To: design office
From: engineering manager
Subject: low-reef drill rig, kick-off

Our narrow-reef customers still drill stopes 1.0 m high by hand, lying under unsupported rock. They want a remotely operated tracked drill rig that works the face while its operator stays back in the gully. We expect to build 12 a year.

What it must do:
- Travel in the 1.0 m stope: no higher than 950 mm and no wider than 1.3 m.
- Have a mass of at most 1.8 t, since it is moved with 2 t lifting tackle.
- Cross 400 mm steps and work on reefs dipping up to 15°. Travel at 1.2 km/h or more on the level and turn on a radius of 5 m or less, measured at its middle.
- Drill four blast holes at once, square to its travel, on either hand. The holes are at least 1.0 m deep, with collars 0.45 to 0.65 m apart both along the face and in height.
- Push each drill with 2 kN and not creep while all four work.

What it must fit:
- The mine's 22 mm hexagon drill steels with 108 mm shank, and 32 mm bits.
- Water at 140 bar by hose.
- 525 V three-phase by trailing cable, with 10 kW for the drives.

Conditions: running water, grit, falling rock and no clean workshop. Electrical gear is to be IP65. A stop on the machine and one at the operator must each stop the drives and shut the water without relying on software.

Our shop is that of any mining-equipment builder: fabrication, machining, painting and assembly. Outside suppliers offer castings, forgings, gears, mouldings, extrusions, pressings, rubber, heat treatment, hydraulics and electronics.

**Design reasoning**

**Reaching the bottom of the face**

The lower holes start close to the floor, and that decides the layout. Drills laid across a hull's deck would sit above tracks and wiring, and the lower half of the face would stay undrilled. So the four drills get a frame of their own, carried ahead of the hull on a boom and turned by a worm slew drive. Its 190° of travel lets the steels point to either hand, and forward for travelling.

The frame hangs far out, so I estimate masses early: hull 377 kg, four pods 356, two axles 270, boom 138, frame with drills 451. That makes about 1.59 t. My specification sheet still carries a first estimate of 1.4 t; I size by the larger figure. With the feeds forward, the centre of mass lies (451 × 1.9 + 138 × 1.0) / 1592 = 0.62 m ahead of the hull's middle. The axles are 1.52 m apart, so the front one carries about 91%, or 14.2 kN.

The lift actuator needs at least 503 mm between its pins, so it must stand down inside the hull. On the centreline it would split the space for the electrics. I put it in a side cabinet, which leaves a tub 576 mm wide, and crank the boom 352 mm back inward so that both hands have nearly equal reach. The crank and the sideways feeds twist the boom, most with the drills run out: 451 × 9.81 × (0.35 + 0.65) = 4.4 kN·m. A channel 120 mm on each side and 8 mm thick would see about 570 MPa in torsion. A closed 120 mm box of the same wall sees 4.4e6 / (2 × 112² × 8) = 22 MPa. So root, crank and heel are all closed boxes in S355.

The weight moment at the boom's pivot is about 12 kN·m with the feeds forward. The 40 kN actuator has its shortest lever, 648 mm, at full lift, which gives 26 kN·m. Its screw locks itself.

**Four pods that swing**

A long fixed track needs its nose permanently above 400 mm to mount the step, and it cannot level the hull. I use four short track pods, each swinging 90° up or down. With the axle held at its travelling height, a nose turned 45° up has its underside about 450 mm above the floor. Turned 29° down, the belt lies flat and supports the rig up to 336 mm ahead of the front axle, which keeps it from tipping on the dip: even with all its mass at the top, 0.62 + 0.85 × tan 15° = 0.85 m, against 1.10.

On a step, a front pod may carry 7.1 kN on its nose, 384 mm out: 2.7 kN·m. The swing motor gives 14 N·m through a 201:1 cycloidal reducer, 2.2 kN·m continuous and 4.0 peak. Climbing is therefore a short effort, after which the brake holds up to 6.0 kN·m.

The track motors also sit in the axle. Each drives through the hollow swing drive by a 17 mm hexagon quill, so no cable crosses the swing joint. A 16:1 reducer and a 4:1 planetary stage in the sprocket turn 7 N·m into about 400 N·m. At 140.5 mm to the belt's cords, four tracks pull 11.4 kN. A 15° slope with 10% rolling drag asks 5.6 kN.

Skid steering alone would overload the tracks: sliding the pods sideways takes about 0.6 × 15.6 × 0.76 = 7.1 kN·m, while the tracks give 5.4 at rated torque. Both axles therefore turn ±10° on 40 mm kingpins. A 16 kN screw actuator on a 183 mm tiller gives 2.9 kN·m.

**Pushing on four drills without creeping**

A plain cylinder with 1110 mm of stroke would be about 2.37 m long when extended, on a beam of 1.73 m. I use a 555 mm stroke and double it with ropes over sheaves. Bore 32 and rod 20 at 120 bar pull 5.9 kN, so the carriage gets 2.9 kN before friction. The beam is two 40 mm square tubes on a 4 mm web. Stainless rails and acetal slides stand the water, and a worn slide is unscrewed.

Four drills push back with 8 kN. Weight alone is a poor anchor, so a roof jack and a floor jack clamp the frame at 19.6 kN each (50 mm bore, 100 bar). Friction of 0.25 at both ends would hold 9.8 kN, and alloy-steel spikes help. At 120 bar the feeds could push back with 4 × 2.9 = 11.6 kN, so their pressure must be set down until each drill gets little over 2 kN. Each jack's 70 mm barrel slides in a bronze bush 100 mm long, which keeps side load off piston and gland. A third jack steadies the tail at 10 kN.

**Water and wires**

Each drill hose is clamped on the frame abreast of mid-stroke and rolls in a U between the beams. It needs 555 + π × 60 + 40 = 784 mm between clamps, and its 60 mm loop respects the hose's 50 mm limit. Water and signals cross the slew in a central swivel. Motor cables have slack inside the hull for steering. Both stops open a safety relay whose contacts feed the contactor, the brakes and every valve coil.

**Building twelve a year**

Plate suits this volume: hull, boom and frame are mostly laser-cut S355, bent where that saves a weld, with pivot bores finished after welding. The motor housings, 48 of each kind a year, are sand-cast in ductile iron and turned, with bearing and stator seats in one chucking. Sun and planet gears are case-hardened. Drills, slew drive, reducers, actuators, jacks, valves and belts are bought.

Each axle half is built from the middle outward, and the pod is stacked on its reducer. Then come axles, electrics, boom, frame and feeds. Two screws tension each belt, a grease nipple lies under each hub cap, and the isolator is worked with all guards on.

**Check against the memo**

- Height: met while the boom is lifted by no more than 2°: 846 mm with it level, about 852 on flat belts, and some 86 more at 2° with the feeds forward. Roof and tail jacks reach 1096 and 1039 mm.
- Width: met, 1150 mm over the hubs, and about 1.22 m over the belts with both axles steered into a turn.
- Mass: met by estimate, 1.59 t; to be weighed.
- 400 mm step: missed under a 1.0 m roof, elsewhere to be tested. To lift the floor jack's tip from 101 to 400 mm, the boom must rise about 7°, and the rig then stands some 1.15 m high. Do the customers' steps have that headroom? If not, post, boom, feeds and slew drive must all be made lower, since the feeds alone span about 0.68 m in height and the boom's top lies 0.64 m above the hull's underside. With all pods straight down the floor plate clears only 360 mm, and the kingpin ends less, so the rig must cross one axle at a time. The front must also be held up, by the floor jack, while its pods reach for the step.
- 15° dip: drive torque met; grip to be tested. The brake chopper takes 2 kW for 90 s, which limits long descents, so a temperature switch on its resistor must set the track brakes before it gives out.
- Speed: met, 170°/s at 140.5 mm gives 0.42 m/s, or 1.5 km/h.
- Turning: met, 0.76 / tan 10° = 4.3 m at the hull's middle, with the feeds forward; the bits then sweep out to about 5.6 m. With the frame within 30° of either side, front steering is held to ±2°.
- Four holes, either hand: met, 1110 mm of feed, collars 524 mm apart along the face and 573 in height. The lower feed beside a front pod runs only with that pod well clear, so the controller must enforce the pose.
- Thrust: met, up to 2.9 kN before friction. Creep: to be tested on rock; up a 15° dip the frame's weight brings the 8 kN to 9.1, near the guessed 9.8.
- Drill steels and bits: met, 22 mm hexagon, 108 mm shank, 32 mm bit. 525 V: met by inlet and isolator. 140 bar: drills and jacks are rated for it; filter, valve bank and supply lines still need a rating. The 10 kW is met by sharing 210 A at 48 V between drives.
- IP65: to be tested. Stops: met in the circuit, to be proved on each rig.
- Falling rock: not shown. The guards over the electrics are 4 mm plate; customers must say what falls, and its blow be worked out. Grit and field repair: to be tried on the first rig.

Some weak spots stay open. Turning on the spot needs an estimated 14.8 of the steering's 16 kN, too thin a margin for a guess, so it needs a stronger actuator. The nose idlers have no recoil spring, and need one against stones in the belt. The two hose loops on a side can touch late in the stroke; their abrasion-proof cover only delays the wear, so a divider must part them.

The model that follows has the rule for the front pod's pose in its notes, but none of the other changes yet. The brake switch, the weak spots, the missing ratings and the answers about headroom and rock hold up its release; the feed pressure can be set on the first rig.

design.py (build123d, millimetres) builds the pieces and their assembly, and ends with product, the parts list, where each made piece names the folder of its shop programs. Its other words: bodies: what moves as one, the first standing still; joins: how the copies of a body hold; joints: a tree, each at 0 in the pose drawn; stops: copies that meet at the end of a range; loops: pins that close a linkage; couples: gears, screws, belts and cables; cables: drawn only; order: each copy with the way it comes from, and how far; show: about six seconds of the product at work; digs: goes into the ground; yearly: how many are made in a year; spec: the ratings, loads, sizes and flows of such a product; drives: what moves each axis; tools: tool points with their payload; tolerances: datums, sizes and fits that matter, by piece. Part 1 of 6:

FILE: design.py
"""Ultra-low-profile tracked mining drill rig: four swinging track pods, a cranked boom, a slew drive and four rope feeds."""

from collections import defaultdict
from math import acos, atan2, cos, degrees, dist, hypot, pi, radians, sin, tan

from build123d import *


# Screws: pitch, clearance hole, counterbore and head of ISO 4762
PITCH = {3: 0.5, 4: 0.7, 5: 0.8, 6: 1.0, 8: 1.25, 10: 1.5, 12: 1.75, 16: 2.0, 20: 2.5}
CLEARANCE = {3: 3.4, 4: 4.5, 5: 5.5, 6: 6.6, 8: 9, 10: 11, 12: 13.5, 16: 17.5, 20: 22}
COUNTERBORE = {5: 10, 6: 11, 8: 15, 10: 18, 12: 20, 16: 26}
HEAD = {3: 5.5, 4: 7, 5: 8.5, 6: 10, 8: 13, 10: 16, 12: 18, 16: 24}
SPANNER = {6: 10, 8: 13, 10: 16, 12: 18, 20: 30}
FACE_SEAL = (20, 2.3)  # diameter and depth of the seat of an O-ring 14 x 3
SLIP = 0.02  # off the radius of a spigot or pin
GRIP, EASE = 0.005, 0.01  # on the radius: of a bearing's two rings only the one that turns is tight, and the standing one slides
LEAD_IN, LEAD_IN_ANGLE, LEAD_IN_BLEND = 2.5, 20, 2  # at each end that is pushed over or through a seal, ISO 3601-2
LEAD_IN_STEP = LEAD_IN * tan(radians(LEAD_IN_ANGLE))
EDGE_BREAK = 0.3  # cut edges that a hand meets are chamfered or tumbled before painting; most are drawn square

# Hull
WALL, WALL_BEND, THIN_BEND = 8, 18, 8
HALF_WIDTH, SIDE_X, CORNER_X = 377, 410, 477
NOSE_X, NOSE_HALF, CHIN_X = 650, 270, 560
KEEL_Z, SHELF_Z, SHELF_T, SHELF_X, RIM_Z = 157, 390, 10, 440, 542
FLOOR_Z, SHELF_TOP = KEEL_Z + WALL, SHELF_Z + SHELF_T
CORNER_SLOPE = (HALF_WIDTH - NOSE_HALF) / (NOSE_X - CORNER_X)
CHIN_HALF = HALF_WIDTH - (CHIN_X - CORNER_X) * CORNER_SLOPE
CABINET_Y, BULKHEAD_X = -207, 461
MOUNT_X, MOUNT_Z, MOUNT_HALF, MOUNT_TIP, MOUNT_T, MOUNT_BEND = 755, 495, 208, 243, 6, 12
PANEL_T, PANEL_Z = 3, (168, 524)
PANELS = {"Front panel": (-408, -276), "Middle panel": (-274, 239), "Rear panel": (241, 408)}
HATCHES = {"Front panel": (-380, -304, 260, 400, 35), "Middle panel": (-205, 190, 280, 480, 60), "Rear panel": (279, 371, 230, 460, 30)}  # ends, sill, head and corner radius
DECK_T, DECK_SCREW_X = 4, 560
LUG_T = 12
SCUPPERS_X, SCUPPER_R, CLIP_HOLE_Z = (-252, 20, 206), 8, 525
COVER_X, COVER_HALF, DECK_RIBS_X = (-252, 195), 62, (-250, -215, 180)

# Pod, from the sprocket's centre: x toward the nose, z outward from the middle of the axle
BELT_Z, BELT_WIDTH, BELT_T = 476, 180, 13
WHEEL_R, ROLLER_R, IDLER_R = 134, 48, 76
RUN_ANGLE, RUN_OFFSET = 29, 262
ROLLER_X = (132, 288)
ROLLERS = [(x, (RUN_OFFSET - ROLLER_R - x * sin(radians(RUN_ANGLE))) / cos(radians(RUN_ANGLE))) for x in ROLLER_X]
IDLER_X = (RUN_OFFSET - IDLER_R) / sin(radians(RUN_ANGLE))
POD_DOWN, POD_UP = 22, 27
AXLE_X = 760
AXLE_Z = ROLLERS[0][0] * sin(radians(POD_DOWN)) + ROLLERS[0][1] * cos(radians(POD_DOWN)) + ROLLER_R + BELT_T
ARM_T, ARM_GAP, ARM_HUB_R, LINK_HALF, BOGIE_T = 12, 132, 104, 26, 25
INNER_ARM_Z, OUTER_ARM_Z = BELT_Z - ARM_GAP / 2 - ARM_T, BELT_Z + ARM_GAP / 2
BLOCK_X, BLOCK_LENGTH, BLOCK_WIDTH, BLOCK_HEIGHT = 252, 70, 50, (ARM_GAP - BOGIE_T) / 2
JACK_SCREW_Z, JACK_SCREW_LENGTH, TENSION_TRAVEL = 14, 170, (-15, 8)
SPROCKET_TEETH, SPROCKET_WIDTH, BELT_LUGS = 20, 35, 36  # both have a pitch of 44.14 at the cords in the belt's middle
DRIVE_LUG_WIDTH, DRIVE_LUG_HEIGHT, DRIVE_LUG_TIP, DRIVE_LUG_FLANK, LUG_LANE = 32, 15, 9, 25, 36
MUCK_R, MUCK_PORT_D = 117, 17  # the trough under each lug's pocket, and the port beside it in each wheel half

# Final planetary stage in the sprocket
MODULE, SUN_TEETH, PLANET_TEETH, BACKLASH = 2, 18, 27, 0.12
RING_TEETH = SUN_TEETH + 2 * PLANET_TEETH
PLANET_R, GEAR_GAP = MODULE * (SUN_TEETH + PLANET_TEETH) / 2, 25
QUILL_AF, QUILL_SOCKET, QUILL_Z = 17, 17.1, (172.5, BELT_Z + 24)

# Axle, along z from its middle
SLEEVE_HALF, SLEEVE_R, SPIGOT_R = 52, 100, 88
SLEEVE_SCREW_Z, SLEEVE_SCREW_ANGLES = 27, (-110, -90, -70, -25, 25, 70, 90, 110)
JOINT_Z, CYCLOID_Z = 140, 308
STATOR_R, AIR_GAP_R, ROTOR_BORE_R = 80, 56, 40
TRACK_WEB, TRACK_STATOR = (56, 70), (96, 121)
SWING_WEB, SWING_STATOR = (226, 245), (262, 298)
TRACK_SOCKET, SWING_SOCKET, LEAD_HOLE_R, LEAD_ROOM_R = (95, 83), (106, 254), 68, 75  # radius and z
TRACK_RATIO, SWING_RATIO, BRAKE_LENGTH = 16, 201, 26
SOCKET_BORE, SOCKET_SPIGOT, SOCKET_HEIGHT, SOCKET_FLANGE, SOCKET_FLAT, PROBE_D = 25, 4, 34, (42, 5), (46, 3), 12
ENCODER_SCREW_Z = (232, 274)

# Steering
KINGPIN_X, PIN_D, BUSH_D, BUSH_FLANGE = 608, 40, 48, 2.75
YOKE_T, YOKE_WEB_T, YOKE_WEB_Y = 25, 15, 25
TILLER_Z, YOKE_LUG_Z = FLOOR_Z + 4, SHELF_Z - BUSH_FLANGE - YOKE_T
TILLER_X, STEER_LENGTH, STEER_STROKE, STEER_EYE, STEER_RANGE = 425, 335, 70, 28, 10
STEER_Z, STEER_CASE_R, STEER_ROD_R, STEER_SHANK = TILLER_Z + YOKE_T + STEER_EYE / 2, 36, 16, 35
STEER_HEEL = 2 * (STEER_Z - FLOOR_Z - YOKE_T)  # the thickness of the actuator's fixed eye
EYE_PIN_D, EYE_R = 30, 27  # of the steering and the lift actuators
BOSS_HEIGHT, BUFFER_AT = 20, (528, 338)

# Boom
BOOM, BOOM_WALL, BOOM_Y, BOOM_Z = 120, 8, -292, 735
BOOM_TOP, BOOM_BOTTOM = BOOM_Z + BOOM / 2, BOOM_Z - BOOM / 2
PIVOT_X, PIVOT_Z, HEEL_X, HEEL_T, BOSS_R, BOSS_HALF, LUG_HALF = 356, 586, 118, 10, 32, 69.5, 73
CRANK_X, CRANK_R, CRANK_ANGLE = -580, 240, 50
HEEL_WALL_T, HEEL_FLOOR_Z, HEEL_WAY_X = 12, 689, 255
LIFT_HEAD_X, LIFT_BOSS_R, LIFT_BOSS_RIM = -415, 21, (25, 3)
LIFT_X, LIFT_Z, LIFT_EYE, LIFT_RANGE = -240, 225, 31, (-3, 14)
LIFT_CLOSED, LIFT_STROKE, LIFT_SHANK, LIFT_SLOT = 500, 205, 90, (-18, 62, 19, 6)  # the slot's ends from the pin, half width and corner radius
LIFT_PAD_T, LIFT_CASE_R, LIFT_ROD_R = 20, 46, 25
LIFT_LENGTH, LIFT_LEAN = dist((LIFT_X, LIFT_Z), (LIFT_HEAD_X, BOOM_Z)), degrees(atan2(LIFT_HEAD_X - LIFT_X, BOOM_Z - LIFT_Z))
SEAM_X, SEAM_SCREW_X, NECK_SCREW_X = -482, -500, -1180
SMALL_PORTS_X, HEEL_PORT, SLEW_CABLE_X = (-530, -1150), (196, 724), -1205

# Slew drive and drill frame: x and y from the slew axis, z from the floor
SLEW_X, SLEW_Y, SLEW_R, HEAD_T = -1520, 60, 200, 25
SLEW_Z, WORM_Y, WORM_Z, SLEW_RATIO = 700, -155, 752, 66
TAB_X, TAB_HALF, BOOM_END_X = 280, 115, SLEW_X + SLEW_R
CRANK_STRAIGHT = (SLEW_Y - BOOM_Y - 2 * CRANK_R * (1 - cos(radians(CRANK_ANGLE)))) / sin(radians(CRANK_ANGLE))
CROWN_T, SPINE_HALF, SPINE_Z, SPINE_REAR = 15, 50, (355, 550), -400
POST_Y, POST, POST_WALL, POST_Z, CAP_T = 600, 100, 6, (175, 772), 10
TAIL_POST_AT, TAIL_POST, TAIL_POST_Z = (512, 155), 140, 630
FEED_PIN_Y, FEED_PIN_Z, FEED_PIN_RISE = -370, 445, 54
FAN = {1: 1.8, -1: -5.8}  # upper and lower feeds
CANT, BEAM_OUT, BEAM_UP = 27, 166, 52
HINGE_X, BEAM_LUG_T = 184, 20
ARM_Y, FEED_ARM_T, ARM_SCREW_X = 982, 25, 30
STRUT_Y, STRUT_DROP, STRUT_T, STRUT_BOLTS = 1842, 30, 10, [(0, 0), (-2, -38)]
MANIFOLD_Y, MANIFOLD_SIZE, GALLERY_Z = 265, (90, 260, 70), 30
POST_RIM, POST_RIM_WALL, POST_RIM_HEIGHT, JACK_TIP, SPIKE_HEIGHT = 110, 5, 20, 22, 42
JACK_STROKE, TAIL_STROKE, JACK_DEAD, JACK_BORE_R, LEG_R, RAM_R, RAM_HEAD = 250, 320, 115, 25, 35, 18, 40  # a barrel is JACK_DEAD longer than its stroke
GUIDE_R, GUIDE_LENGTH, LEG_BUSH, LEG_WIPER, JACK_PIN_D = 43.5, 110, (75, 100), (80, 7), 20
JACK_FOOT_HOLE = JACK_PIN_D + 0.5
FLOOR_POST_Y, JACK_PIN_HALF = POST_Y - POST, SPINE_HALF + WALL

# Feed: x across the beam, y from its hinge pin toward the face, z out of the rail seats
TUBE, TUBE_WALL, TUBE_X, BEAM_Y, END_T, WEB_T = 40, 3, 72, (65, 1790), 15, 4
BEAM_HALF = TUBE_X + TUBE / 2
RAIL_X, RAIL_T = (40, 90), 8
NUT_STRIP = (16, 8)  # in each tube, for the rail's screws
RAIL_SCREWS_Y = [85 + 132 * k for k in range(13)]
HOOD_Y, HANDLE_Y, HANDLE_LENGTH, HANDLE_HEIGHT, HANDLE_D = 1700, 1645, 220, 45, 12
STEEL_Z, STEEL_AF, SHANK_LENGTH, COLLAR_Y, BIT_Y = 108, 22, 108, 630, (1945, 1990)
STEEL_COLLAR, STEEL_PLAY, COLLAR_RING, COLLAR_BUFFER = (35, 10), 10, (26, 37, 2), (29, 38, 10)  # off the rock the steel slides forward, out of the piston's reach
FEED_STROKE, HAMMER_STROKE = 1110, 45
CYLINDER_Z, ROD_D, BARREL_Y, BLOCK, BLOCK_DEPTH = -15, 20, (245, 854), 50, 40
BORE, SPIGOT, PISTON_LENGTH, GLAND_DEPTH, GLAND_PORT_X, UNION_LENGTH = 32, 12, 30, 60, 10, 30
BANDS_Y = (520, 647, 774)
SHEAVE_R, ROPE_R, SHEAVE_WIDTH, ROPE_D, SHEAVE_PIN_D = 52, 48, 12, 5, 16
ROPE_GROOVE_R, ROPE_FLARE, KEEPER_GAP = 2.65, 22.5, 3
FORK_Y, FORK_REACH, TWIN_REACH, CHEEK, TWIN_X = 1472, 82, 75, 6, 6.25
SHEAVE_LEAN = 12  # the front sheave leans, so that the rope runs square onto it from the twin sheave and from the carriage
ANCHOR_X = TWIN_X + 2 * ROPE_R * sin(radians(SHEAVE_LEAN))
CARRIAGE_Y, CARRIAGE_Z, CARRIAGE_T, CARRIAGE_HALF, CRADLE_T = (160, 590), 40, 10, 62, 12
SLIDES_Y, SLIDE_LENGTH, SLIDE_X, ANCHOR_Y = (240, 375, 510), 60, 46, 442
DRILL_Y, SIDE_ROD_X = (220, 560), 44
DRILL_FOOT_Y, RECOIL_BUFFER, GUIDE_BUSH_D = (318, 342), 30, 16
SLEEVE_LENGTH, STUD_THREAD, TAKE_UP, ANCHOR_LENGTH = 25, 68, 18, 20  # rope ends

# Drill hoses: compact wire braid with an abrasion-proof cover, 10 bore, for 225 bar and bends down to R50
HOSE_D, HOSE_BEND, HOSE_LOOP_R, HOSE_SPARE = 16, 55, 60, 40
CLAMP_SIZE, CLAMP_SQUEEZE, CLAMP_SINK = (42, 30, 16), 0.3, 6  # one half of a DIN 3015-1 clamp, group 2
CLAMP_BAR, CLAMP_Z, CLAMP_RISE = (100, 20), 420, 25  # on the spine: the bar's length and thickness, its middle, and the upper clamp above that
HOSE_BRACKET_AT = (115, 320)  # the middle of the clamp on the carriage
CLAMP_Y = FEED_PIN_Y + HOSE_BRACKET_AT[1] + FEED_STROKE / 2
HOSE_LEAD, HOSE_DROP_X, HOSE_SETBACK, HOSE_RUN_IN = {1: 135, -1: 105}, 73, 145, 115  # out of the valve, down beside the spine, and straight into the clamp
DRILL_PORT, DRILL_BOSS, ELBOW_OUTLET, ELBOW_TURN = (16, 1.5, 14), 12, (45, 0, 24), 15  # the port's thread, pitch and depth, ISO 9974

# Electrics
TRAY_X, TRAY_Y, TRAY_Z = 370, (-195, 105), 200
CONTROLLER_SIZE, SUPPLY_SIZE, SUPPLY_AT = (110, 90, 60), (270, 210, 190), (60, -50)
ISOLATOR_SIZE, ISOLATOR_AT = (150, 110, 84), (95, -30)
CONTROLLERS = [(x, y) for x in (-305, 305, -175) for y in (-115, 25)]
BOX_SIZE, BOX_WALL, BOX_FLOOR, BOX_AT = (170, 130, 50), 12, 10, (-110, 380)
BOARD_SIZE, BOARD_T, BOARD_SPACER = (120, 80), 1.6, 6
CONTACTOR_AT, FILTER_AT, CHOPPER_AT, EARTH_AT = (100, 385), (325, 345), (280, 392), (540, -20)
MOTOR_CABLE_D, MOTOR_CABLE_BEND = 16, 80
GUARD_T, GUARD_X, GUARD_Y, GUARD_Z, GUARD_FLANGE, LEAD_GUARD_HALF = 4, 385, 125, 470, 36, 44


def polar(r, angle):
    return (r * cos(radians(angle)), r * sin(radians(angle)))


def circle_of(r, count, start=0):
    return [polar(r, start + 360 * k / count) for k in range(count)]


def grid_of(x, y, centre=(0, 0)):
    return [(centre[0] + i * x, centre[1] + j * y) for i in (-1, 1) for j in (-1, 1)]


def shifted(spots, by):
    return [(x + by[0], y + by[1]) for x, y in spots]


# Hole patterns
HOUSING_BOLTS, HOUSING_DOWELS = [spot for k, spot in enumerate(circle_of(104, 16)) if k % 4], circle_of(103.5, 4)
CYCLOID_BOLTS, OUTPUT_BOLTS = circle_of(116, 16, 11.25), circle_of(85, 12, 15)
REDUCER_SCREWS, TRACK_BRAKE_SCREWS, SWING_BRAKE_SCREWS = circle_of(87, 4, 45), circle_of(47, 3), circle_of(54, 3)
ENCODER_SCREWS = circle_of(23, 2, 90)
PLANET_PINS, TIE_BOLTS = circle_of(PLANET_R, 3), circle_of(PLANET_R, 3, 60)
WHEEL_BOLTS, WHEEL_TAPS, WHEEL_FLIP = circle_of(96, 6, 30), circle_of(96, 6), 45
MUCK_PORTS, GREASE_PORTS, SOCKET_SCREWS = circle_of(MUCK_R, SPROCKET_TEETH), [polar(26, angle) for angle in (60, 180)], grid_of(17, 17)
HUB_BOLTS, HUB_RING_BOLTS = circle_of(54, 6, 30), circle_of(91, 6)
BLOCK_BOLTS, ROLLER_CAP_SCREWS = grid_of(24, 12, (BLOCK_X, 0)), circle_of(39, 3, 30)
PANEL_ROWS = (192, 295, 397, 500)
PANEL_SCREWS = {name: [(x, z) for x in (x0 + 14, x1 - 14) for z in (PANEL_ROWS if x1 - x0 > 300 else PANEL_ROWS[::3])]
                + [(x, z) for x in ((-100, 65) if x1 - x0 > 300 else [(x0 + x1) / 2]) for z in PANEL_ROWS[::3]] for name, (x0, x1) in PANELS.items()}
COVER_SCREWS = [(x, BOOM_Y + s * (COVER_HALF - 9)) for x in (-150, 0, 150) for s in (-1, 1)]
GUARD_WALL_SCREWS, GUARD_FLOOR_SCREWS = [[(x, edge + GUARD_FLANGE - 10) for x in (-300, 0, 300)] for edge in (GUARD_Z, GUARD_Y)]
LEAD_GUARD_SCREWS = grid_of(60, LEAD_GUARD_HALF + GUARD_FLANGE - 10, (540, 0))
BOOM_SCREWS, HEAD_RIM_SCREWS = [(0, -34), (0, 34)], [polar(184, angle) for angle in range(60, 301, 20)]
RIM_SCREWS = [(NOSE_X - WALL / 2, y) for y in (-200, -70, 70, 200)] + [(DECK_SCREW_X, s * (CHIN_HALF - WALL / 2 * hypot(1, CORNER_SLOPE))) for s in (-1, 1)]
BULKHEAD_SCREWS_Y = (-260, -110, 110, 260)
FAR_WALL_CLIPS = [(x, CLIP_HOLE_Z) for x in (-195, 25, 245)] + [(-300, 396), (41, 268)]
SLEW_BOLTS, RACE_BOLTS, SWIVEL_BOLTS = circle_of(118, 16, 11.25), circle_of(90, 12, 15), circle_of(58, 8, 22.5)
TAB_SCREWS = [(152, y) for y in (-52, -26, 26, 52)]
CROWN_BOLTS = [polar(114, side + angle) for side in (0, 180) for angle in (-45, -15, 15, 45)]
ROTOR_SCREWS = circle_of(44, 2, 90)
TAIL_SPIKES = grid_of(24, 24)
MANIFOLD_SCREWS = grid_of(36, 118, (0, MANIFOLD_SIZE[1] / 2))
VALVE_PORTS = [(-12, 35), (12, 83), (-12, 131), (12, 179)]
VALVE_TURNS = {"near lower": 235, "far lower": 305, "near upper": 180, "far upper": 0}
DUMP_AT, VALVE_SCREWS, VALVE_FLANGE = (-12, 227), [(0, -25), (0, 25)], 14
DUMP_PORT, DUMP_DRAIN = shifted([(11, 0), (-11, 0)], DUMP_AT)
DUMP_OUTLET, DUMP_CHANNEL = (DUMP_DRAIN[0], 160), (12, 8)  # a channel under the manifold leads the dumped water past the floor jack
BANK_Y, BANK_SCREWS = 290, grid_of(24, 106)
BANK_PORT_Z, SPINE_WAY_Y, JACK_LINE_X, JACK_LINE_Z = SPINE_Z[0] - 24, 115, 66, 346
SENSOR_Z, SENSOR_SCREWS = 500, [(0, -42), (0, 42)]
CAP_SCREWS, GLAND_SCREWS, TIE_RODS, TIE_ROD = grid_of(17, 12), grid_of(18, 20), [(-18, 18), (18, 18)], 665
SLIDE_SCREWS, FORK_SCREWS, SHOE_SCREWS = [(0, -16), (0, 16)], [(0, -10), (0, 10)], [(0, -7), (0, 7)]
GUIDE_SCREWS, CLAMP_SCREWS = circle_of(24, 2), [(-13, 0), (13, 0)]
BUFFER_SCREWS, HEEL_SCREWS = [(x, STEEL_Z) for x in (-SIDE_ROD_X, SIDE_ROD_X)], [(x, 69) for x in (-40, 40)]
FACE_SPIKES = [(x, 8) for x in (-62, 62)]
CONTROLLER_SCREWS, SUPPLY_SCREWS, ISOLATOR_SCREWS = [(0, -54), (0, 54)], grid_of(110, 115), grid_of(55, 65)
SUPPLY_LID_TAPS = shifted(ISOLATOR_SCREWS, (ISOLATOR_AT[0] - SUPPLY_AT[0], ISOLATOR_AT[1] - SUPPLY_AT[1]))
LID_SCREWS, BOX_SCREWS, BOARD_SCREWS = grid_of(78, 58), [(-78.5, 0), (78.5, 0)], grid_of(55, 35)
CONTACTOR_SCREWS, FILTER_SCREWS, CHOPPER_SCREWS = [[(0, -y), (0, y)] for y in (75, 100, 55)]
INLET_Z, WATER_INLET_Y, STOP_Z, ANTENNA_Z = 448, -122, 565, 592
INLET_SCREWS, INLET_DEPTH, INLET_WAY_D = grid_of(26, 18), 45, 48
INLET_PLATE_SCREWS = [(y, z) for y in (-186, -57, 57) for z in (420, 460)]
AXLE_WAY, CABINET_WAY, CABINET_WAY_AT = (90, 56, 25), (440, 80, 20), (20, 250)  # length, width and corner radius of cable ways
AXLE_WAYS_AT = [(0.94 * s * z, AXLE_Z - 12) for _, z in (TRACK_SOCKET, SWING_SOCKET) for s in (-1, 1)]


# ---------------------------------------------------------------- sketch and hole features

def outline(points, plane=Plane.XY):
    """A closed outline through (x, y) or (x, y, corner radius)."""
    turning = sum(a[0] * b[1] - b[0] * a[1] for a, b in zip(points, [*points[1:], points[0]]))
    points = points if turning > 0 else points[::-1]
    with BuildSketch(plane) as sketch:
        Polygon(*[p[:2] for p in points], align=None)
        for x, y, radius in (p for p in points if len(p) > 2 and p[2]):
            fillet(sketch.vertices().sort_by_distance((x, y, 0))[0], radius)
    return sketch.sketch


def mirrored(points):
    """The half outline at +y, closed by its mirror image."""
    return [*points, *[(p[0], -p[1], *p[2:]) for p in points[::-1] if p[1]]]


def chamfered(profile):
    """The corners of a profile (r, z) or (r, z, chamfer)."""
    corners = []
    for before, (r, z, *size), after in zip([profile[-1], *profile], profile, [*profile[1:], profile[0]]):
        for other in (before, after) if size else ():
            share = size[0] / dist((r, z), other[:2])
            corners.append((r + (other[0] - r) * share, z + (other[1] - z) * share))
        if not size:
            corners.append((r, z))
    return corners


def half_section(profile):
    """The section that is revolved about z."""
    return outline(chamfered(profile), Plane.XZ)


def ring_profile(bore, outside, z0, z1, chamfer=0.5):
    return [(bore, z0, chamfer), (outside, z0, chamfer), (outside, z1, chamfer), (bore, z1, chamfer)]


def recess(r, floor, z0, z1):
    """The corners of a square groove in a turned face of radius r."""
    return [(r, z0), (floor, z0), (floor, z1), (r, z1)]


def folded(path, thickness, radius):
    """The section of a bent strip: one face follows the path, the metal lies to its left."""
    headings = [atan2(b[1] - a[1], b[0] - a[0]) for a, b in zip(path, path[1:])]
    right, left = [], []
    for (x, y), before, after in zip(path, [headings[0], *headings], [*headings, headings[-1]]):
        turn = (after - before + pi) % (2 * pi) - pi
        reach, across = thickness / cos(turn / 2), before + turn / 2 + pi / 2
        radii = (0, 0) if turn == 0 else (radius + thickness, radius)[::1 if turn > 0 else -1]
        right.append((x, y, radii[0]))
        left.append((x + reach * cos(across), y + reach * sin(across), radii[1]))
    return outline(right + left[::-1])


def square_tube(size, wall, plane=Plane.XY):
    """Cold-formed hollow section, EN 10219."""
    with BuildSketch(plane) as sketch:
        RectangleRounded(size, size, 2 * wall)
        RectangleRounded(size - 2 * wall, size - 2 * wall, wall, mode=Mode.SUBTRACT)
    return sketch.sketch


def hexagon(across_flats, z=0):
    with BuildSketch(Plane.XY.offset(z)) as sketch:
        RegularPolygon(across_flats / 2, 6, major_radius=False)
    return sketch.sketch


def flatted(radius, flat, z):
    """A round with one driving flat toward +x."""
    with BuildSketch(Plane.XY.offset(z)) as sketch:
        Circle(radius)
        split(bisect_by=Plane.YZ.offset(flat), keep=Keep.BOTTOM)
    return sketch.sketch


def tooth_corners(teeth, root, tip, thinning, steps):
    """Involute teeth of 20 degrees, the first one on +x: for each tooth its rising and its falling flank."""
    pitch, pressure = MODULE * teeth / 2, radians(20)
    base = pitch * cos(pressure)
    start = max(base, root)
    radii = [root] * (root < base) + [start + (tip - start) * (k / steps) ** 1.4 for k in range(steps + 1)]
    roll = [acos(min(base / r, 1)) for r in radii]
    halves = [degrees((pi * MODULE / 2 - thinning) / (2 * pitch) + tan(pressure) - pressure - tan(a) + a) for a in roll]
    return [([polar(r, 360 * k / teeth - h) for r, h in zip(radii, halves)], [polar(r, 360 * k / teeth + h) for r, h in zip(radii, halves)][::-1]) for k in range(teeth)]


def tooth_gaps(teeth, z):
    """The gaps of a spur gear, to be cut from its blank."""
    pitch = MODULE * teeth / 2
    flanks = tooth_corners(teeth, pitch - 1.25 * MODULE, pitch + 1.2 * MODULE, BACKLASH, 2)
    with BuildSketch(Plane.XY.offset(z), mode=Mode.PRIVATE) as gap:
        with BuildLine():
            falling, rising = flanks[0][1], flanks[1][0]
            ThreePointArc(*falling[:3])
            Polyline(*falling[2:], *rising[:-2])
            ThreePointArc(*rising[-3:])
            Line(rising[-1], falling[0])
        make_face()
    return [Rot(0, 0, 360 * k / teeth) * gap.sketch.face() for k in range(teeth)]


def top(z):
    return Plane.XY.offset(z)


def under(z):
    """A face that looks down; spots keep their x and y."""
    return Plane((0, 0, z), (1, 0, 0), (0, 0, -1))


def radial(r, angle, z):
    return Plane((*polar(r, angle), z), (0, 0, 1), (*polar(1, angle), 0))


def facing(origin, normal):
    return Plane(origin, z_dir=normal)


def seats(face, spots):
    """The places of a hole pattern on a face, z out of the face."""
    flip = -1 if face.z_dir.Z < -0.99 else 1
    return [face.location * Pos(x, flip * y) for x, y in spots]


def sink(face, spots, steps, point):
    """Cuts stepped holes, [(diameter, depth), ...], into the part that is being built."""
    profile, z = [(0, 0)], 0
    for d, depth in steps:
        profile += [(d / 2, z), (d / 2, -depth)]
        z = -depth
    profile.append((0, z - point * steps[-1][0] / 2 / tan(radians(59))))
    tool = Solid.revolve(half_section(profile).face(), 360, Axis.Z)
    add([place * tool for place in seats(face, spots)], mode=Mode.SUBTRACT)


def bore(face, spots, d, depth):
    """Through holes, or holes with a flat floor."""
    sink(face, spots, [(d, depth)], False)


def drill(face, spots, d, depth):
    """Blind holes that end in the drill's point."""
    sink(face, spots, [(d, depth)], True)


def clear(face, spots, size, depth):
    bore(face, spots, CLEARANCE[size], depth)


def counterbore(face, spots, size, head_depth, depth):
    sink(face, spots, [(COUNTERBORE[size], head_depth), (CLEARANCE[size], depth)], False)


def countersink(face, spots, size, depth):
    """For ISO 10642 heads."""
    rim, r = 1.12 * size, CLEARANCE[size] / 2
    tool = Solid.revolve(half_section([(0, 0), (rim, 0), (r, r - rim), (r, -depth), (0, -depth)]).face(), 360, Axis.Z)
    add([place * tool for place in seats(face, spots)], mode=Mode.SUBTRACT)


def tap(face, spots, size, depth):
    """Blind threads, drilled two pitches deeper."""
    sink(face, spots, [(size, depth), (size - PITCH[size], depth + 2 * PITCH[size])], True)


def tap_through(face, spots, size, depth):
    bore(face, spots, size, depth)


def window(sketch, depth):
    extrude(sketch, depth, both=True, mode=Mode.SUBTRACT)


def box_outline(x0, x1, y0, y1, radius=0, plane=Plane.XY):
    return outline([(x0, y0, radius), (x1, y0, radius), (x1, y1, radius), (x0, y1, radius)], plane)


def slot_outline(centre, length, width, angle=0, plane=Plane.XY):
    with BuildSketch(plane) as sketch:
        with Locations(centre):
            SlotOverall(length, width, rotation=angle)
    return sketch.sketch


def disc(centre, radius, plane=Plane.XY):
    with BuildSketch(plane) as sketch:
        with Locations(centre):
            Circle(radius)
    return sketch.sketch


def way_outline(length, width, radius, grow=0):
    return box_outline(-length / 2 - grow, length / 2 + grow, -width / 2 - grow, width / 2 + grow, radius + grow)


CENTRE, UP, DOWN, HERE = [(0, 0)], (0, 0, 1), (0, 0, -1), Location()


# ---------------------------------------------------------------- hull

def plan_of(x, half):
    """The outside of a hull end, from the near side wall round to the far one."""
    return [(SIDE_X, -HALF_WIDTH), (CORNER_X, -HALF_WIDTH), (x, -half), (x, half), (CORNER_X, HALF_WIDTH), (SIDE_X, HALF_WIDTH)]


UPPER_END, LOWER_END = plan_of(NOSE_X, NOSE_HALF), plan_of(CHIN_X, CHIN_HALF)
OUTER_BEND = WALL_BEND + WALL
BUFFER_FACE = facing((BUFFER_AT[0], HALF_WIDTH - (BUFFER_AT[0] - CORNER_X) * CORNER_SLOPE, BUFFER_AT[1]), (CORNER_SLOPE, 1, 0))
BUFFER_FACES = [facing((BUFFER_FACE.origin.X, s * BUFFER_FACE.origin.Y, BUFFER_AT[1]), (CORNER_SLOPE, s, 0)) for s in (-1, 1)]


def make_floor():
    """The tongues at its ends take the kingpins."""
    with BuildPart() as part:
        end = [(KINGPIN_X + 42, 42, 40), (CHIN_X, 70, 20), (CHIN_X, CHIN_HALF, OUTER_BEND), (CORNER_X, HALF_WIDTH, OUTER_BEND)]
        extrude(outline(mirrored([*end, *[(-x, y, r) for x, y, r in end[::-1]]])), WALL)
        bore(top(WALL), circle_of(KINGPIN_X, 2), PIN_D + 1, WALL)
        bore(top(WALL), grid_of(380, 170) + [(0, -300)], 20, WALL)  # drains
        bore(top(WALL), [(s * TILLER_X, -s * STEER_LENGTH) for s in (-1, 1)], EYE_PIN_D + 14, WALL)  # for the heads of the steering posts
        tap_through(top(WALL), GUARD_FLOOR_SCREWS, 6, WALL)
    return part.part


def make_far_wall():
    with BuildPart() as part:
        extrude(box_outline(-SIDE_X, SIDE_X, FLOOR_Z, RIM_Z), WALL)
        bore(top(WALL), FAR_WALL_CLIPS, 8, WALL)  # for hose clips
    return part.part


def make_wall_doubler():
    with BuildPart() as part:
        extrude(box_outline(-SIDE_X + 10, SIDE_X - 10, FLOOR_Z, 250), WALL)
        bore(top(WALL), [(SIDE_X - 26, 225)], 14, WALL)  # for a plug weld
    return part.part


def scuppers():
    for x in SCUPPERS_X:
        window(slot_outline((x, FLOOR_Z), 3 * SCUPPER_R, 2 * SCUPPER_R, 90), WALL)


def make_near_wall():
    """One side of the box that takes the boom's torsion: wide piers and a deep sill stand round its hatches."""
    with BuildPart() as part:
        extrude(box_outline(-SIDE_X, SIDE_X, FLOOR_Z, RIM_Z), WALL)
        for name, hatch in HATCHES.items():
            window(box_outline(*hatch), WALL)
            tap_through(top(WALL), PANEL_SCREWS[name], 6, WALL)
        window(disc((LIFT_X, LIFT_Z), 16), WALL)  # way for the driver
        scuppers()
    return part.part


def panel(name):
    with BuildPart() as part:
        extrude(box_outline(*PANELS[name], *PANEL_Z, 3), PANEL_T)
        clear(top(PANEL_T), PANEL_SCREWS[name], 6, PANEL_T)
    return part.part


def make_front_panel():
    return panel("Front panel")


def make_middle_panel():
    with BuildPart() as part:
        add(panel("Middle panel"))
        scuppers()
    return part.part


def make_rear_panel():
    return panel("Rear panel")


def make_cabinet_wall():
    # Closes the side cabinet under the boom and carries its boxes; its tongue ties it to the front shelf and the bulkhead
    with BuildPart() as part:
        side = [(SIDE_X - 40, FLOOR_Z), (SIDE_X - 40, 345, 15), (SIDE_X, 345)]
        tongue = [(-BULKHEAD_X, RIM_Z), (-BULKHEAD_X, SHELF_TOP), (-SIDE_X, SHELF_TOP, 25)]
        extrude(outline([*side, (SIDE_X, RIM_Z), *tongue, *[(-p[0], *p[1:]) for p in side[::-1]]]), WALL)
        (x, z), (length, height, radius) = CABINET_WAY_AT, CABINET_WAY
        window(box_outline(x - length / 2, x + length / 2, z - height / 2, z + height / 2, radius), WALL)
        bore(top(WALL), [(LIFT_X, LIFT_Z)], EYE_PIN_D + 16, WALL)  # way for the pin
        clear(top(WALL), shifted(BOX_SCREWS, BOX_AT), 6, WALL)
        tap_through(top(WALL), shifted(CONTACTOR_SCREWS, CONTACTOR_AT) + shifted(FILTER_SCREWS, FILTER_AT) + shifted(CHOPPER_SCREWS, CHOPPER_AT) + GUARD_WALL_SCREWS, 6, WALL)
    return part.part


DECK_WAYS = [(-SIDE_X - 60, LIFT_X + 40, 50, 45), (-90, 90, 40, 35), (220, 335, 40, 20)]  # lift actuator, hatch and hoses: ends, half width and corner radius


def make_cabinet_deck():
    with BuildPart() as part:
        extrude(box_outline(-SIDE_X, SIDE_X, -HALF_WIDTH + WALL, CABINET_Y - WALL), WALL)
        for x0, x1, half, radius in DECK_WAYS:
            window(box_outline(x0, x1, BOOM_Y - half, BOOM_Y + half, radius), WALL)
        tap_through(top(WALL), COVER_SCREWS, 6, WALL)
    return part.part


def make_deck_cover():
    with BuildPart() as part:
        extrude(box_outline(*COVER_X, BOOM_Y - COVER_HALF, BOOM_Y + COVER_HALF, 4), DECK_T)
        clear(top(DECK_T), COVER_SCREWS, 6, DECK_T)
    return part.part


def make_deck_rib():
    """Keeps muck on the cover from sliding into the deck's openings."""
    with BuildPart() as part:
        extrude(outline([(-COVER_HALF + 4, 0), (COVER_HALF - 4, 0), (COVER_HALF - 16, 32, 5), (-COVER_HALF + 16, 32, 5)]), WALL)
    return part.part


def make_upper_end_wall():
    with BuildPart() as part:
        extrude(folded(UPPER_END, WALL, WALL_BEND), RIM_Z - SHELF_TOP)
        tap(top(RIM_Z - SHELF_TOP), RIM_SCREWS, 4, 8)
        outside = Plane.YZ.offset(NOSE_X)
        bore(outside, [(y, INLET_Z - SHELF_TOP) for y in (0, WATER_INLET_Y)], INLET_WAY_D, WALL)
        bore(outside, [(y, CLIP_HOLE_Z - SHELF_TOP) for y in (-87, 87)], 8, WALL)  # for hose clips
    return part.part


def make_lower_end_wall():
    with BuildPart() as part:
        extrude(folded(LOWER_END, WALL, WALL_BEND), SHELF_Z - FLOOR_Z)
        outside = Plane.YZ.offset(CHIN_X)
        window(outline([(-52, -1), (52, -1), (52, 38, 8), (19, 38, 5), (19, 62, 5), (-19, 62, 5), (-19, 38, 5), (-52, 38, 8)], outside), WALL)  # for the tiller and its pin
        height, width, radius = AXLE_WAY
        for y, z in shifted(AXLE_WAYS_AT, (0, -FLOOR_Z)):
            window(box_outline(y - width / 2, y + width / 2, z - height / 2, z + height / 2, radius, outside), WALL)
        for face in BUFFER_FACES:
            tap_through(Plane(Pos(0, 0, -FLOOR_Z) * face.location), CENTRE, 8, WALL)
    return part.part


def make_shelf():
    with BuildPart() as part:
        edge = [(MOUNT_X, MOUNT_HALF, 3), (MOUNT_X - 18, MOUNT_HALF), (NOSE_X, MOUNT_TIP), (NOSE_X, NOSE_HALF, OUTER_BEND), (CORNER_X, HALF_WIDTH, OUTER_BEND), (SIDE_X, HALF_WIDTH), (SIDE_X, HALF_WIDTH - 20), (SHELF_X, HALF_WIDTH - 20, 10)]
        extrude(outline(mirrored(edge)), SHELF_T)
        bore(top(SHELF_T), [(KINGPIN_X, 0)], PIN_D + 1, SHELF_T)
        window(slot_outline(TAIL_POST_AT, 124, 80, 90), SHELF_T)  # for the tail jack and the cables beside it
        tap_through(top(SHELF_T), [EARTH_AT], 8, SHELF_T)  # earth screw
        tap_through(top(SHELF_T), LEAD_GUARD_SCREWS, 6, SHELF_T)
    return part.part


MOUNT_SECTION = [(MOUNT_X, SHELF_TOP), (MOUNT_X, MOUNT_Z), (NOSE_X, MOUNT_Z)]
MOUNT_KNEE = MOUNT_X - MOUNT_BEND - MOUNT_T
MOUNT_SPLAY = degrees(atan2(MOUNT_TIP - MOUNT_HALF, MOUNT_KNEE - NOSE_X))
MOUNT_WINDOWS, MOUNT_WINDOW_HALF, MOUNT_WINDOW_R = [(WATER_INLET_Y, 44), (0, 36), (-WATER_INLET_Y, 44)], 28, 5


def make_axle_mount():
    """With the shelf's lip it makes a box across each hull end, its ends cut back along the hull's corners."""
    with BuildPart() as part:
        middle = (SHELF_TOP + MOUNT_Z) / 2
        extrude(folded(MOUNT_SECTION, MOUNT_T, MOUNT_BEND), MOUNT_TIP, both=True)
        for s in (-1, 1):
            window(outline([(NOSE_X, s * MOUNT_TIP), (MOUNT_KNEE, s * MOUNT_HALF), (MOUNT_X + 1, s * MOUNT_HALF), (MOUNT_X + 1, s * MOUNT_TIP)], Plane.XZ), 1000)
        for centre, half in MOUNT_WINDOWS:
            window(box_outline(middle - MOUNT_WINDOW_HALF, middle + MOUNT_WINDOW_HALF, centre - half, centre + half, MOUNT_WINDOW_R, Plane.YZ.offset(MOUNT_X)), MOUNT_T)
    return part.part


def make_rear_axle_mount():
    with BuildPart() as part:
        add(make_axle_mount())
        tap_through(Plane.YZ.offset(MOUNT_X), [(z, -y) for y, z in INLET_PLATE_SCREWS], 6, MOUNT_T)
    return part.part


def make_mount_end():
    """A frame that stiffens each open end of an axle mount."""
    with BuildPart() as part:
        start, end, roof = MOUNT_T * tan(radians(MOUNT_SPLAY)), (MOUNT_X - MOUNT_T - NOSE_X) / cos(radians(MOUNT_SPLAY)), MOUNT_Z - MOUNT_T
        extrude(outline([(start, SHELF_TOP), (end, SHELF_TOP), (end, roof, MOUNT_BEND + 2), (start, roof)]), MOUNT_T)
        window(box_outline(start + 12, end - 10, SHELF_TOP + 10, roof - 10, 5), MOUNT_T)
    return part.part


def make_inlet_plate():
    # Carries both inlets on the open rear face of the axle mount; their leads are made up before it is screwed on
    with BuildPart() as part:
        extrude(box_outline(INLET_PLATE_SCREWS[0][0] - 14, INLET_PLATE_SCREWS[-1][0] + 14, SHELF_TOP + 8, INLET_Z + 34, 6), MOUNT_T)
        bore(top(MOUNT_T), [(0, INLET_Z)], 44, MOUNT_T)
        tap_through(top(MOUNT_T), shifted(INLET_SCREWS, (0, INLET_Z)), 5, MOUNT_T)
        bore(top(MOUNT_T), [(WATER_INLET_Y, INLET_Z)], 25, MOUNT_T)
        clear(top(MOUNT_T), INLET_PLATE_SCREWS, 6, MOUNT_T)
    return part.part


def make_tether_plate():
    # Its eyes take the shackles of the trailing cable's grip and of the hose's whip check, so that no drag reaches the inlets
    with BuildPart() as part:
        extrude(outline(mirrored([(MOUNT_X + 70, 88, 28), (MOUNT_X, 105)])), SHELF_T)
        bore(top(SHELF_T), [(MOUNT_X + 40, y) for y in (-60, 60)], 22, SHELF_T)
    return part.part


def make_bulkhead():
    with BuildPart() as part:
        extrude(box_outline(-HALF_WIDTH + WALL, HALF_WIDTH - WALL, SHELF_TOP, RIM_Z), WALL)
        for y in BULKHEAD_SCREWS_Y:
            tap(facing((y, RIM_Z, WALL / 2), (0, 1, 0)), CENTRE, 4, 8)
    return part.part


def make_tail_web():
    with BuildPart() as part:
        extrude(box_outline(TAIL_POST_AT[1] + TAIL_POST / 2, HALF_WIDTH - WALL, SHELF_TOP, RIM_Z), WALL)
    return part.part


def make_front_deck():
    with BuildPart() as part:
        extrude(outline(mirrored([(NOSE_X + 4, NOSE_HALF + 2, OUTER_BEND), (CORNER_X + 7, HALF_WIDTH, OUTER_BEND), (BULKHEAD_X, HALF_WIDTH), (BULKHEAD_X, 295), (BULKHEAD_X - 4, 285)])), DECK_T)
        clear(top(DECK_T), RIM_SCREWS + [(BULKHEAD_X + WALL / 2, y) for y in BULKHEAD_SCREWS_Y], 4, DECK_T)
    return part.part


BAR_T, BAR_WIDTH, BAR_BEND, BAR_TAPER_Z = 10, 60, 22, (172, 285)
FRONT_GUARD, REAR_GUARD = [(0, BAR_TAPER_Z[0]), (0, 630), (-14, 688)], [(0, BAR_TAPER_Z[0]), (0, 650), (-18, 724)]


def bent_bar(path, outward, eye=None, slot=None):
    """A flat bar with its top bent over and its corners cut; its foot tapers on the side toward the hull's end."""
    with BuildPart() as part:
        extrude(folded(path, BAR_T, BAR_BEND), BAR_WIDTH / 2, both=True)
        along = (Vector(*path[2]) - Vector(*path[1])).normalized()
        tip = Plane((*path[2], 0), along, (along.Y, -along.X, 0))
        for s in (-1, 1):
            window(outline([(1, s * 11), (-19, s * 31), (1, s * 31)], tip), BAR_T)
        low, high = BAR_TAPER_Z
        window(outline([(low, outward * BAR_WIDTH / 2), (low, outward * (BAR_T - BAR_WIDTH / 2)), (high, outward * BAR_WIDTH / 2)], Plane.YZ), BAR_T)
        if eye:
            bore(tip, [(-26, 0)], eye, BAR_T)
        if slot:
            window(slot_outline((sum(slot) / 2, 0), slot[1] - slot[0], 16, 0, Plane.YZ), BAR_T)
    return part.part


def make_corner_horn():
    """Two of them, at a right angle, guard each far corner against the roof."""
    with BuildPart() as part:
        extrude(outline([(0, 500), (BAR_WIDTH, 500), (BAR_WIDTH, 622, 12), (25, 650, 12), (0, 650, 6)]), WALL)
    return part.part


def make_front_guard():
    return bent_bar(FRONT_GUARD, 1)


def make_rear_guard():
    return bent_bar(REAR_GUARD, -1, 22, (326, 514))


def make_boom_lug():
    with BuildPart() as part:
        extrude(outline([(218, RIM_Z), (SIDE_X, RIM_Z), (SIDE_X, 652, 45), (332, 652, 60), (218, 570)]), LUG_T)
        bore(top(LUG_T), [(PIVOT_X, PIVOT_Z)], PIN_D, LUG_T)
    return part.part


def jack_lug(height, half, d):
    """Stands on its base, `height` below the pin."""
    r = d / 2 + LUG_T
    with BuildPart() as part:
        extrude(outline([(-half, -height), (half, -height), (half, -10), (r - 5, r, r - 5), (5 - r, r, r - 5), (-half, -10)]), LUG_T)
        bore(top(LUG_T), CENTRE, d, LUG_T)
    return part.part


def jack_pin_depth(stroke):
    """How far a jack's pin lies behind the outer face of its post's cap."""
    return stroke + JACK_DEAD + RAM_HEAD / 2 - JACK_TIP

TAIL_PIN_Z = TAIL_POST_Z + CAP_T - jack_pin_depth(TAIL_STROKE)
ROOF_PIN_Z, FLOOR_PIN_Z = POST_Z[1] + CAP_T - jack_pin_depth(JACK_STROKE), POST_Z[0] - CAP_T + jack_pin_depth(JACK_STROKE)


def make_lift_foot():
    return jack_lug(LIFT_Z - FLOOR_Z - LIFT_PAD_T, 45, EYE_PIN_D)


def make_jack_foot():
    # Two of them pass the tail jack's thrust to the floor and the end wall; the pin floats in them, so that the guide aligns the jack
    return jack_lug(TAIL_PIN_Z - FLOOR_Z, CHIN_X - WALL - TAIL_POST_AT[0], JACK_FOOT_HOLE)


def make_lift_pad():
    # Spans from wall to wall under the lift actuator's feet; its notch leaves a scupper open
    with BuildPart() as part:
        near, far, notch = WALL - HALF_WIDTH, CABINET_Y - WALL, SCUPPERS_X[0] + SCUPPER_R
        extrude(outline([(LIFT_X - 60, near + 20), (notch, near + 20, 8), (notch, near), (LIFT_X + 60, near), (LIFT_X + 60, far), (LIFT_X - 60, far)]), LIFT_PAD_T)
    return part.part


def lift_slot(plane=Plane.XY):
    x0, x1, half, radius = LIFT_SLOT
    return box_outline(x0, x1, -half, half, radius, plane)


def make_lift_doubler():
    # Makes good the slot by which the lift actuator's eye enters the boom
    with BuildPart() as part:
        half = BOOM / 2 - 2 * BOOM_WALL
        extrude(box_outline(-55, 110, -half, half, 30), LUG_T)
        window(lift_slot(), LUG_T)
    return part.part


KINGPIN_BOSS = ring_profile(PIN_D / 2, 31, 0, BOSS_HEIGHT, 1)


def turned(profile):
    with BuildPart() as part:
        revolve(half_section(profile), Axis.Z)
    return part.part


def make_kingpin_boss():
    return turned(KINGPIN_BOSS)


def make_steering_pad():
    # Fills the hull's corner, welded to the floor, the side wall and the end wall; the steering post is pressed into it
    with BuildPart() as part:
        side, edge, corner = WALL - HALF_WIDTH, 32 - STEER_LENGTH, atan2(CORNER_SLOPE, 1)
        bends = [(CORNER_X - WALL * tan(corner / 2), side, WALL_BEND + 2), (CHIN_X - WALL, WALL * tan(pi / 4 - corner / 2) - CHIN_HALF, WALL_BEND + 2)]
        extrude(outline([(SIDE_X - 8, side), *bends, (CHIN_X - WALL, edge + 25), (TILLER_X + 70, edge + 25, 20), (TILLER_X + 38, edge, 20), (TILLER_X - 45, edge, 25), (TILLER_X - 45, side + 12, 10), (SIDE_X - 8, side + 12, 5)]), YOKE_T)
        bore(top(YOKE_T), [(TILLER_X, -STEER_LENGTH)], EYE_PIN_D, YOKE_T)
    return part.part


TRAY_T = 6
TRAY_SECTION = [(TRAY_Y[1], FLOOR_Z), (TRAY_Y[1], TRAY_Z), (TRAY_Y[0], TRAY_Z), (TRAY_Y[0], FLOOR_Z)]


def make_equipment_tray():
    # Keeps the supply and the controllers off the wet floor
    with BuildPart() as part:
        extrude(folded(TRAY_SECTION, TRAY_T, THIN_BEND), TRAY_X, both=True)
        deck = Plane((0, TRAY_Z, 0), (0, 0, 1), (0, 1, 0))
        tap_through(deck, [spot for at in CONTROLLERS for spot in shifted(CONTROLLER_SCREWS, at)] + shifted(SUPPLY_SCREWS, SUPPLY_AT), 6, TRAY_T)
    return part.part


TRAY_GUARD = [(CABINET_Y, GUARD_Z + GUARD_FLANGE), (CABINET_Y, GUARD_Z - GUARD_T), (GUARD_Y - 54, GUARD_Z - GUARD_T), (GUARD_Y - GUARD_T, GUARD_Z - 64), (GUARD_Y - GUARD_T, FLOOR_Z), (GUARD_Y + GUARD_FLANGE, FLOOR_Z)]
HAT_SIDE = [(LEAD_GUARD_HALF - GUARD_T, GUARD_Z - GUARD_T), (LEAD_GUARD_HALF - GUARD_T, SHELF_TOP), (LEAD_GUARD_HALF + GUARD_FLANGE, SHELF_TOP)]
LEAD_GUARD = [*[(-y, z) for y, z in HAT_SIDE[::-1]], *HAT_SIDE]


def tray_guard_blank():
    # Keeps falling rock and muck off the supply, the controllers and their plugs; the isolator's face stands out through its roof
    with BuildPart() as part:
        extrude(folded(TRAY_GUARD, GUARD_T, GUARD_T), GUARD_X, both=True)
        clear(Plane.YZ.offset(CABINET_Y + GUARD_T), [(z, x) for x, z in GUARD_WALL_SCREWS], 6, GUARD_T)
        clear(Plane.ZX.offset(FLOOR_Z + GUARD_T), GUARD_FLOOR_SCREWS, 6, GUARD_T)
        window(Plane.ZX.offset(GUARD_Z) * Pos(*ISOLATOR_AT) * way_outline(*ISOLATOR_SIZE[:2], 6, 3), GUARD_T)
    return part.part


def make_tray_guard():
    """It is lifted off by hand: the edges of its ends and flanges are broken."""
    with BuildPart() as part:
        add(tray_guard_blank())
        cut_faces = [part.faces().sort_by(axis)[end] for axis, end in ((Axis.Z, 0), (Axis.Z, -1), (Axis.X, -1), (Axis.Y, -1))]
        chamfer([edge for edge in part.edges() if any(edge in face.edges() for face in cut_faces)], EDGE_BREAK)
    return part.part


def make_lead_guard():
    # Covers the mains lead and the earth screw on the rear shelf
    with BuildPart() as part:
        extrude(Pos(0, 0, GUARD_X + 3) * folded(LEAD_GUARD, GUARD_T, GUARD_T), NOSE_X - WALL - GUARD_X - 8)
        clear(Plane.ZX.offset(SHELF_TOP + GUARD_T), LEAD_GUARD_SCREWS, 6, GUARD_T)
    return part.part


POST_SLOT = (75, 130, 16)  # middle, length, width
STOP_SEAT, ANTENNA_SEAT = radial(TAIL_POST / 2, 90, STOP_Z - SHELF_TOP), radial(TAIL_POST / 2, 0, ANTENNA_Z - SHELF_TOP)


def make_tail_post():
    with BuildPart() as part:
        extrude(square_tube(TAIL_POST, POST_WALL), TAIL_POST_Z - SHELF_TOP)
        window(slot_outline((0, POST_SLOT[0]), *POST_SLOT[1:], 90, Plane.YZ.offset(-TAIL_POST / 2)), POST_WALL)
        for seat in (STOP_SEAT, ANTENNA_SEAT):
            tap_through(seat, SENSOR_SCREWS, 6, POST_WALL)
            bore(seat, CENTRE, 14, POST_WALL)
    return part.part


def post_cap(size, beyond=0):
    with BuildPart() as part:
        extrude(box_outline(-size / 2, size / 2, -size / 2, size / 2 + beyond, 6), CAP_T)
        bore(top(CAP_T), CENTRE, 2 * GUIDE_R + 0.1, CAP_T)
    return part.part


def make_tail_cap():
    return post_cap(TAIL_POST)


def make_post_cap():
    return post_cap(POST_RIM)


def make_foot_cap():
    # Ties the floor post to the foot of the main post, which it drains
    with BuildPart() as part:
        add(post_cap(POST_RIM, POST))
        bore(top(CAP_T), [(0, POST)], 30, CAP_T)
    return part.part


def make_post_rim():
    """Guards a jack's wiper; three holes drain it."""
    with BuildPart() as part:
        extrude(square_tube(POST_RIM, POST_RIM_WALL), POST_RIM_HEIGHT)
        bore(Plane.XZ.offset(POST_RIM / 2), [(x, 8) for x in (-28, 0, 28)], 10, POST_RIM_WALL)
    return part.part


WIPER_FLOOR = GUIDE_LENGTH - LEG_WIPER[1]
BUSH_FLOOR, GUIDE_FOOT = WIPER_FLOOR - LEG_BUSH[1], JACK_TIP - JACK_DEAD
GUIDE_TUBE = [(LEG_R + 0.5, 0, 0.5), (GUIDE_R, 0, 1), (GUIDE_R, GUIDE_LENGTH, 0.5), (LEG_WIPER[0] / 2, GUIDE_LENGTH, 0.5), (LEG_WIPER[0] / 2, WIPER_FLOOR),
              (LEG_BUSH[0] / 2, WIPER_FLOOR, 0.5), (LEG_BUSH[0] / 2, BUSH_FLOOR), (LEG_R + 0.5, BUSH_FLOOR)]


def make_guide_tube():
    # Its bush takes the drilling thrust from a jack's barrel, so that piston and gland carry no side load
    return turned(GUIDE_TUBE)


def make_jack_head():
    with BuildPart() as part:
        extrude(box_outline(-44, 44, -44, 44, 5), 15)
        tap_through(top(15), TAIL_SPIKES, 12, 15)
        clear(top(15), CENTRE, 12, 15)
    return part.part


SPIKE_STUD, SPIKE_FLAT = 15, 15
SPIKE = [(0, -SPIKE_STUD), (6, -SPIKE_STUD, 1), (6, -3), (4.7, -3), (4.7, 0), (17, 0, 0.5), (17, 7), (SPIKE_FLAT - 0.5, 7), (1.5, SPIKE_HEIGHT), (0, SPIKE_HEIGHT)]


def make_spike():
    """Bites into roof, floor or face; two flats take the spanner."""
    with BuildPart() as part:
        revolve(half_section(SPIKE), Axis.Z)
        for s in (-1, 1):
            window(box_outline(s * SPIKE_FLAT, s * 18, -17, 17), SPIKE_HEIGHT)
    return part.part


# ---------------------------------------------------------------- steering and pins

def pin_profile(d, length, head, seat=0):
    """`seat`: the length under its head that is a press fit."""
    journal, tight = d / 2 - SLIP, d / 2 + SLIP
    neck = [(journal, length - seat), (tight, length - seat + 1), (tight, length)] if seat else [(journal, length)]
    return [(0, 0), (journal, 0, 1), *neck, (d / 2 + 6, length, 0.5), (d / 2 + 6, length + head, 1), (0, length + head)]


KINGPIN_PROUD = 0.5  # its washer seats on its tip, clear of the lower boss; it is pressed into the upper boss, so the bushes turn on it
KINGPIN_LENGTH = SHELF_TOP - KEEL_Z + 2 * BOSS_HEIGHT + KINGPIN_PROUD
BOOM_PIN_LENGTH = 2 * (LUG_HALF + LUG_T) + 0.5
LIFT_PIN_LENGTH, CROSS_PIN_LENGTH = LIFT_EYE + 1 + 2 * LUG_T + 0.5, BOOM + 2 * LIFT_BOSS_RIM[1] + 0.5
KINGPIN, BOOM_PIN, JACK_PIN = pin_profile(PIN_D, KINGPIN_LENGTH, 6, BOSS_HEIGHT), pin_profile(PIN_D, BOOM_PIN_LENGTH, 3), pin_profile(JACK_PIN_D, 2 * JACK_PIN_HALF + 0.5, 3)
LIFT_PIN, CROSS_PIN = pin_profile(EYE_PIN_D, LIFT_PIN_LENGTH, 5), pin_profile(EYE_PIN_D, CROSS_PIN_LENGTH, 3)
STEER_POST, TILLER_PIN = [pin_profile(EYE_PIN_D, YOKE_T + eye + 0.5, 2, YOKE_T) for eye in (STEER_HEEL, STEER_EYE)]


def pin(profile):
    with BuildPart() as part:
        revolve(half_section(profile), Axis.Z)
        tap(under(0), CENTRE, 10, 20)
    return part.part


def make_kingpin():
    return pin(KINGPIN)


def make_boom_pin():
    return pin(BOOM_PIN)


def make_lift_pin():
    return pin(LIFT_PIN)


def make_lift_cross_pin():
    return pin(CROSS_PIN)


def make_jack_pin():
    return pin(JACK_PIN)


def make_steering_post():
    return pin(STEER_POST)


def make_tiller_pin():
    return pin(TILLER_PIN)


def make_pin_washer():
    with BuildPart() as part:
        extrude(disc((0, 0), 25), 4)
        clear(top(4), CENTRE, 10, 4)
    return part.part


def make_yoke_lug():
    with BuildPart() as part:
        extrude(outline(mirrored([(95, 46, 5), (-44, 46, 42)])), YOKE_T)
        bore(top(YOKE_T), CENTRE, BUSH_D, YOKE_T)
    return part.part


def make_tiller():
    with BuildPart() as part:
        reach = TILLER_X - KINGPIN_X
        extrude(outline(mirrored([(85, 46, 5), (-20, 46, 40), (-55, 38, 30), (reach - 32, 30, 28)])), YOKE_T)
        bore(top(YOKE_T), CENTRE, BUSH_D, YOKE_T)
        bore(top(YOKE_T), [(reach, 0)], EYE_PIN_D, YOKE_T)
    return part.part


def make_yoke_web():
    with BuildPart() as part:
        extrude(box_outline(KINGPIN_X - 5, KINGPIN_X + 95, TILLER_Z + YOKE_T, YOKE_LUG_Z), YOKE_WEB_T)
        window(disc((AXLE_X, AXLE_Z), SLEEVE_R), YOKE_WEB_T)
    return part.part


# ---------------------------------------------------------------- axle

AXLE_SLEEVE = [(SPIGOT_R, LEAD_IN - SLEEVE_HALF), (SPIGOT_R + LEAD_IN_STEP, -SLEEVE_HALF), (SLEEVE_R, -SLEEVE_HALF, 1),
               (SLEEVE_R, SLEEVE_HALF, 1), (SPIGOT_R + LEAD_IN_STEP, SLEEVE_HALF), (SPIGOT_R, SLEEVE_HALF - LEAD_IN)]
SLEEVE_SCREW_R = SLEEVE_R - 1
SPIGOT_FIT, SPIGOT_RINGS_Z = SPIGOT_R - 4 * SLIP, (12, 43)  # an O-ring 170 x 3 on each side of the row of screws
MOTOR_HOUSING = [
    (75, 3, 0.5), (SPIGOT_FIT, 3, 1), *[corner for z in SPIGOT_RINGS_Z for corner in recess(SPIGOT_FIT, SPIGOT_R - 2.35, z - 2, z + 2)],
    (SPIGOT_FIT, SLEEVE_HALF), (95, SLEEVE_HALF, 0.5), (95, JOINT_Z - 12), (113, JOINT_Z - 12, 1), (113, JOINT_Z, 0.5),
    (STATOR_R, JOINT_Z, 1), (STATOR_R, TRACK_STATOR[0]), (77, TRACK_STATOR[0]), (77, TRACK_WEB[1]), (23.5 + EASE, TRACK_WEB[1], 0.5),  # seat of a 6005 bearing
    (23.5 + EASE, TRACK_WEB[1] - 12), (20.5, TRACK_WEB[1] - 12), (20.5, TRACK_WEB[0]), (75, TRACK_WEB[0])]
SWING_HOUSING = [
    (94, JOINT_Z, 1), (113, JOINT_Z, 0.5), (113, JOINT_Z + 22), (106, JOINT_Z + 22), (106, CYCLOID_Z - 16), (125, CYCLOID_Z - 16, 1), (125, CYCLOID_Z, 0.5),
    (98, CYCLOID_Z, 1), (98, CYCLOID_Z - 9), (STATOR_R, CYCLOID_Z - 9, 1), (STATOR_R, SWING_STATOR[0]), (77, SWING_STATOR[0]), (77, SWING_WEB[1]),
    (40 + EASE, SWING_WEB[1], 0.5), (40 + EASE, SWING_WEB[1] - 16), (36, SWING_WEB[1] - 16), (36, SWING_WEB[0]), (94, SWING_WEB[0])]  # seat of a 6010 bearing
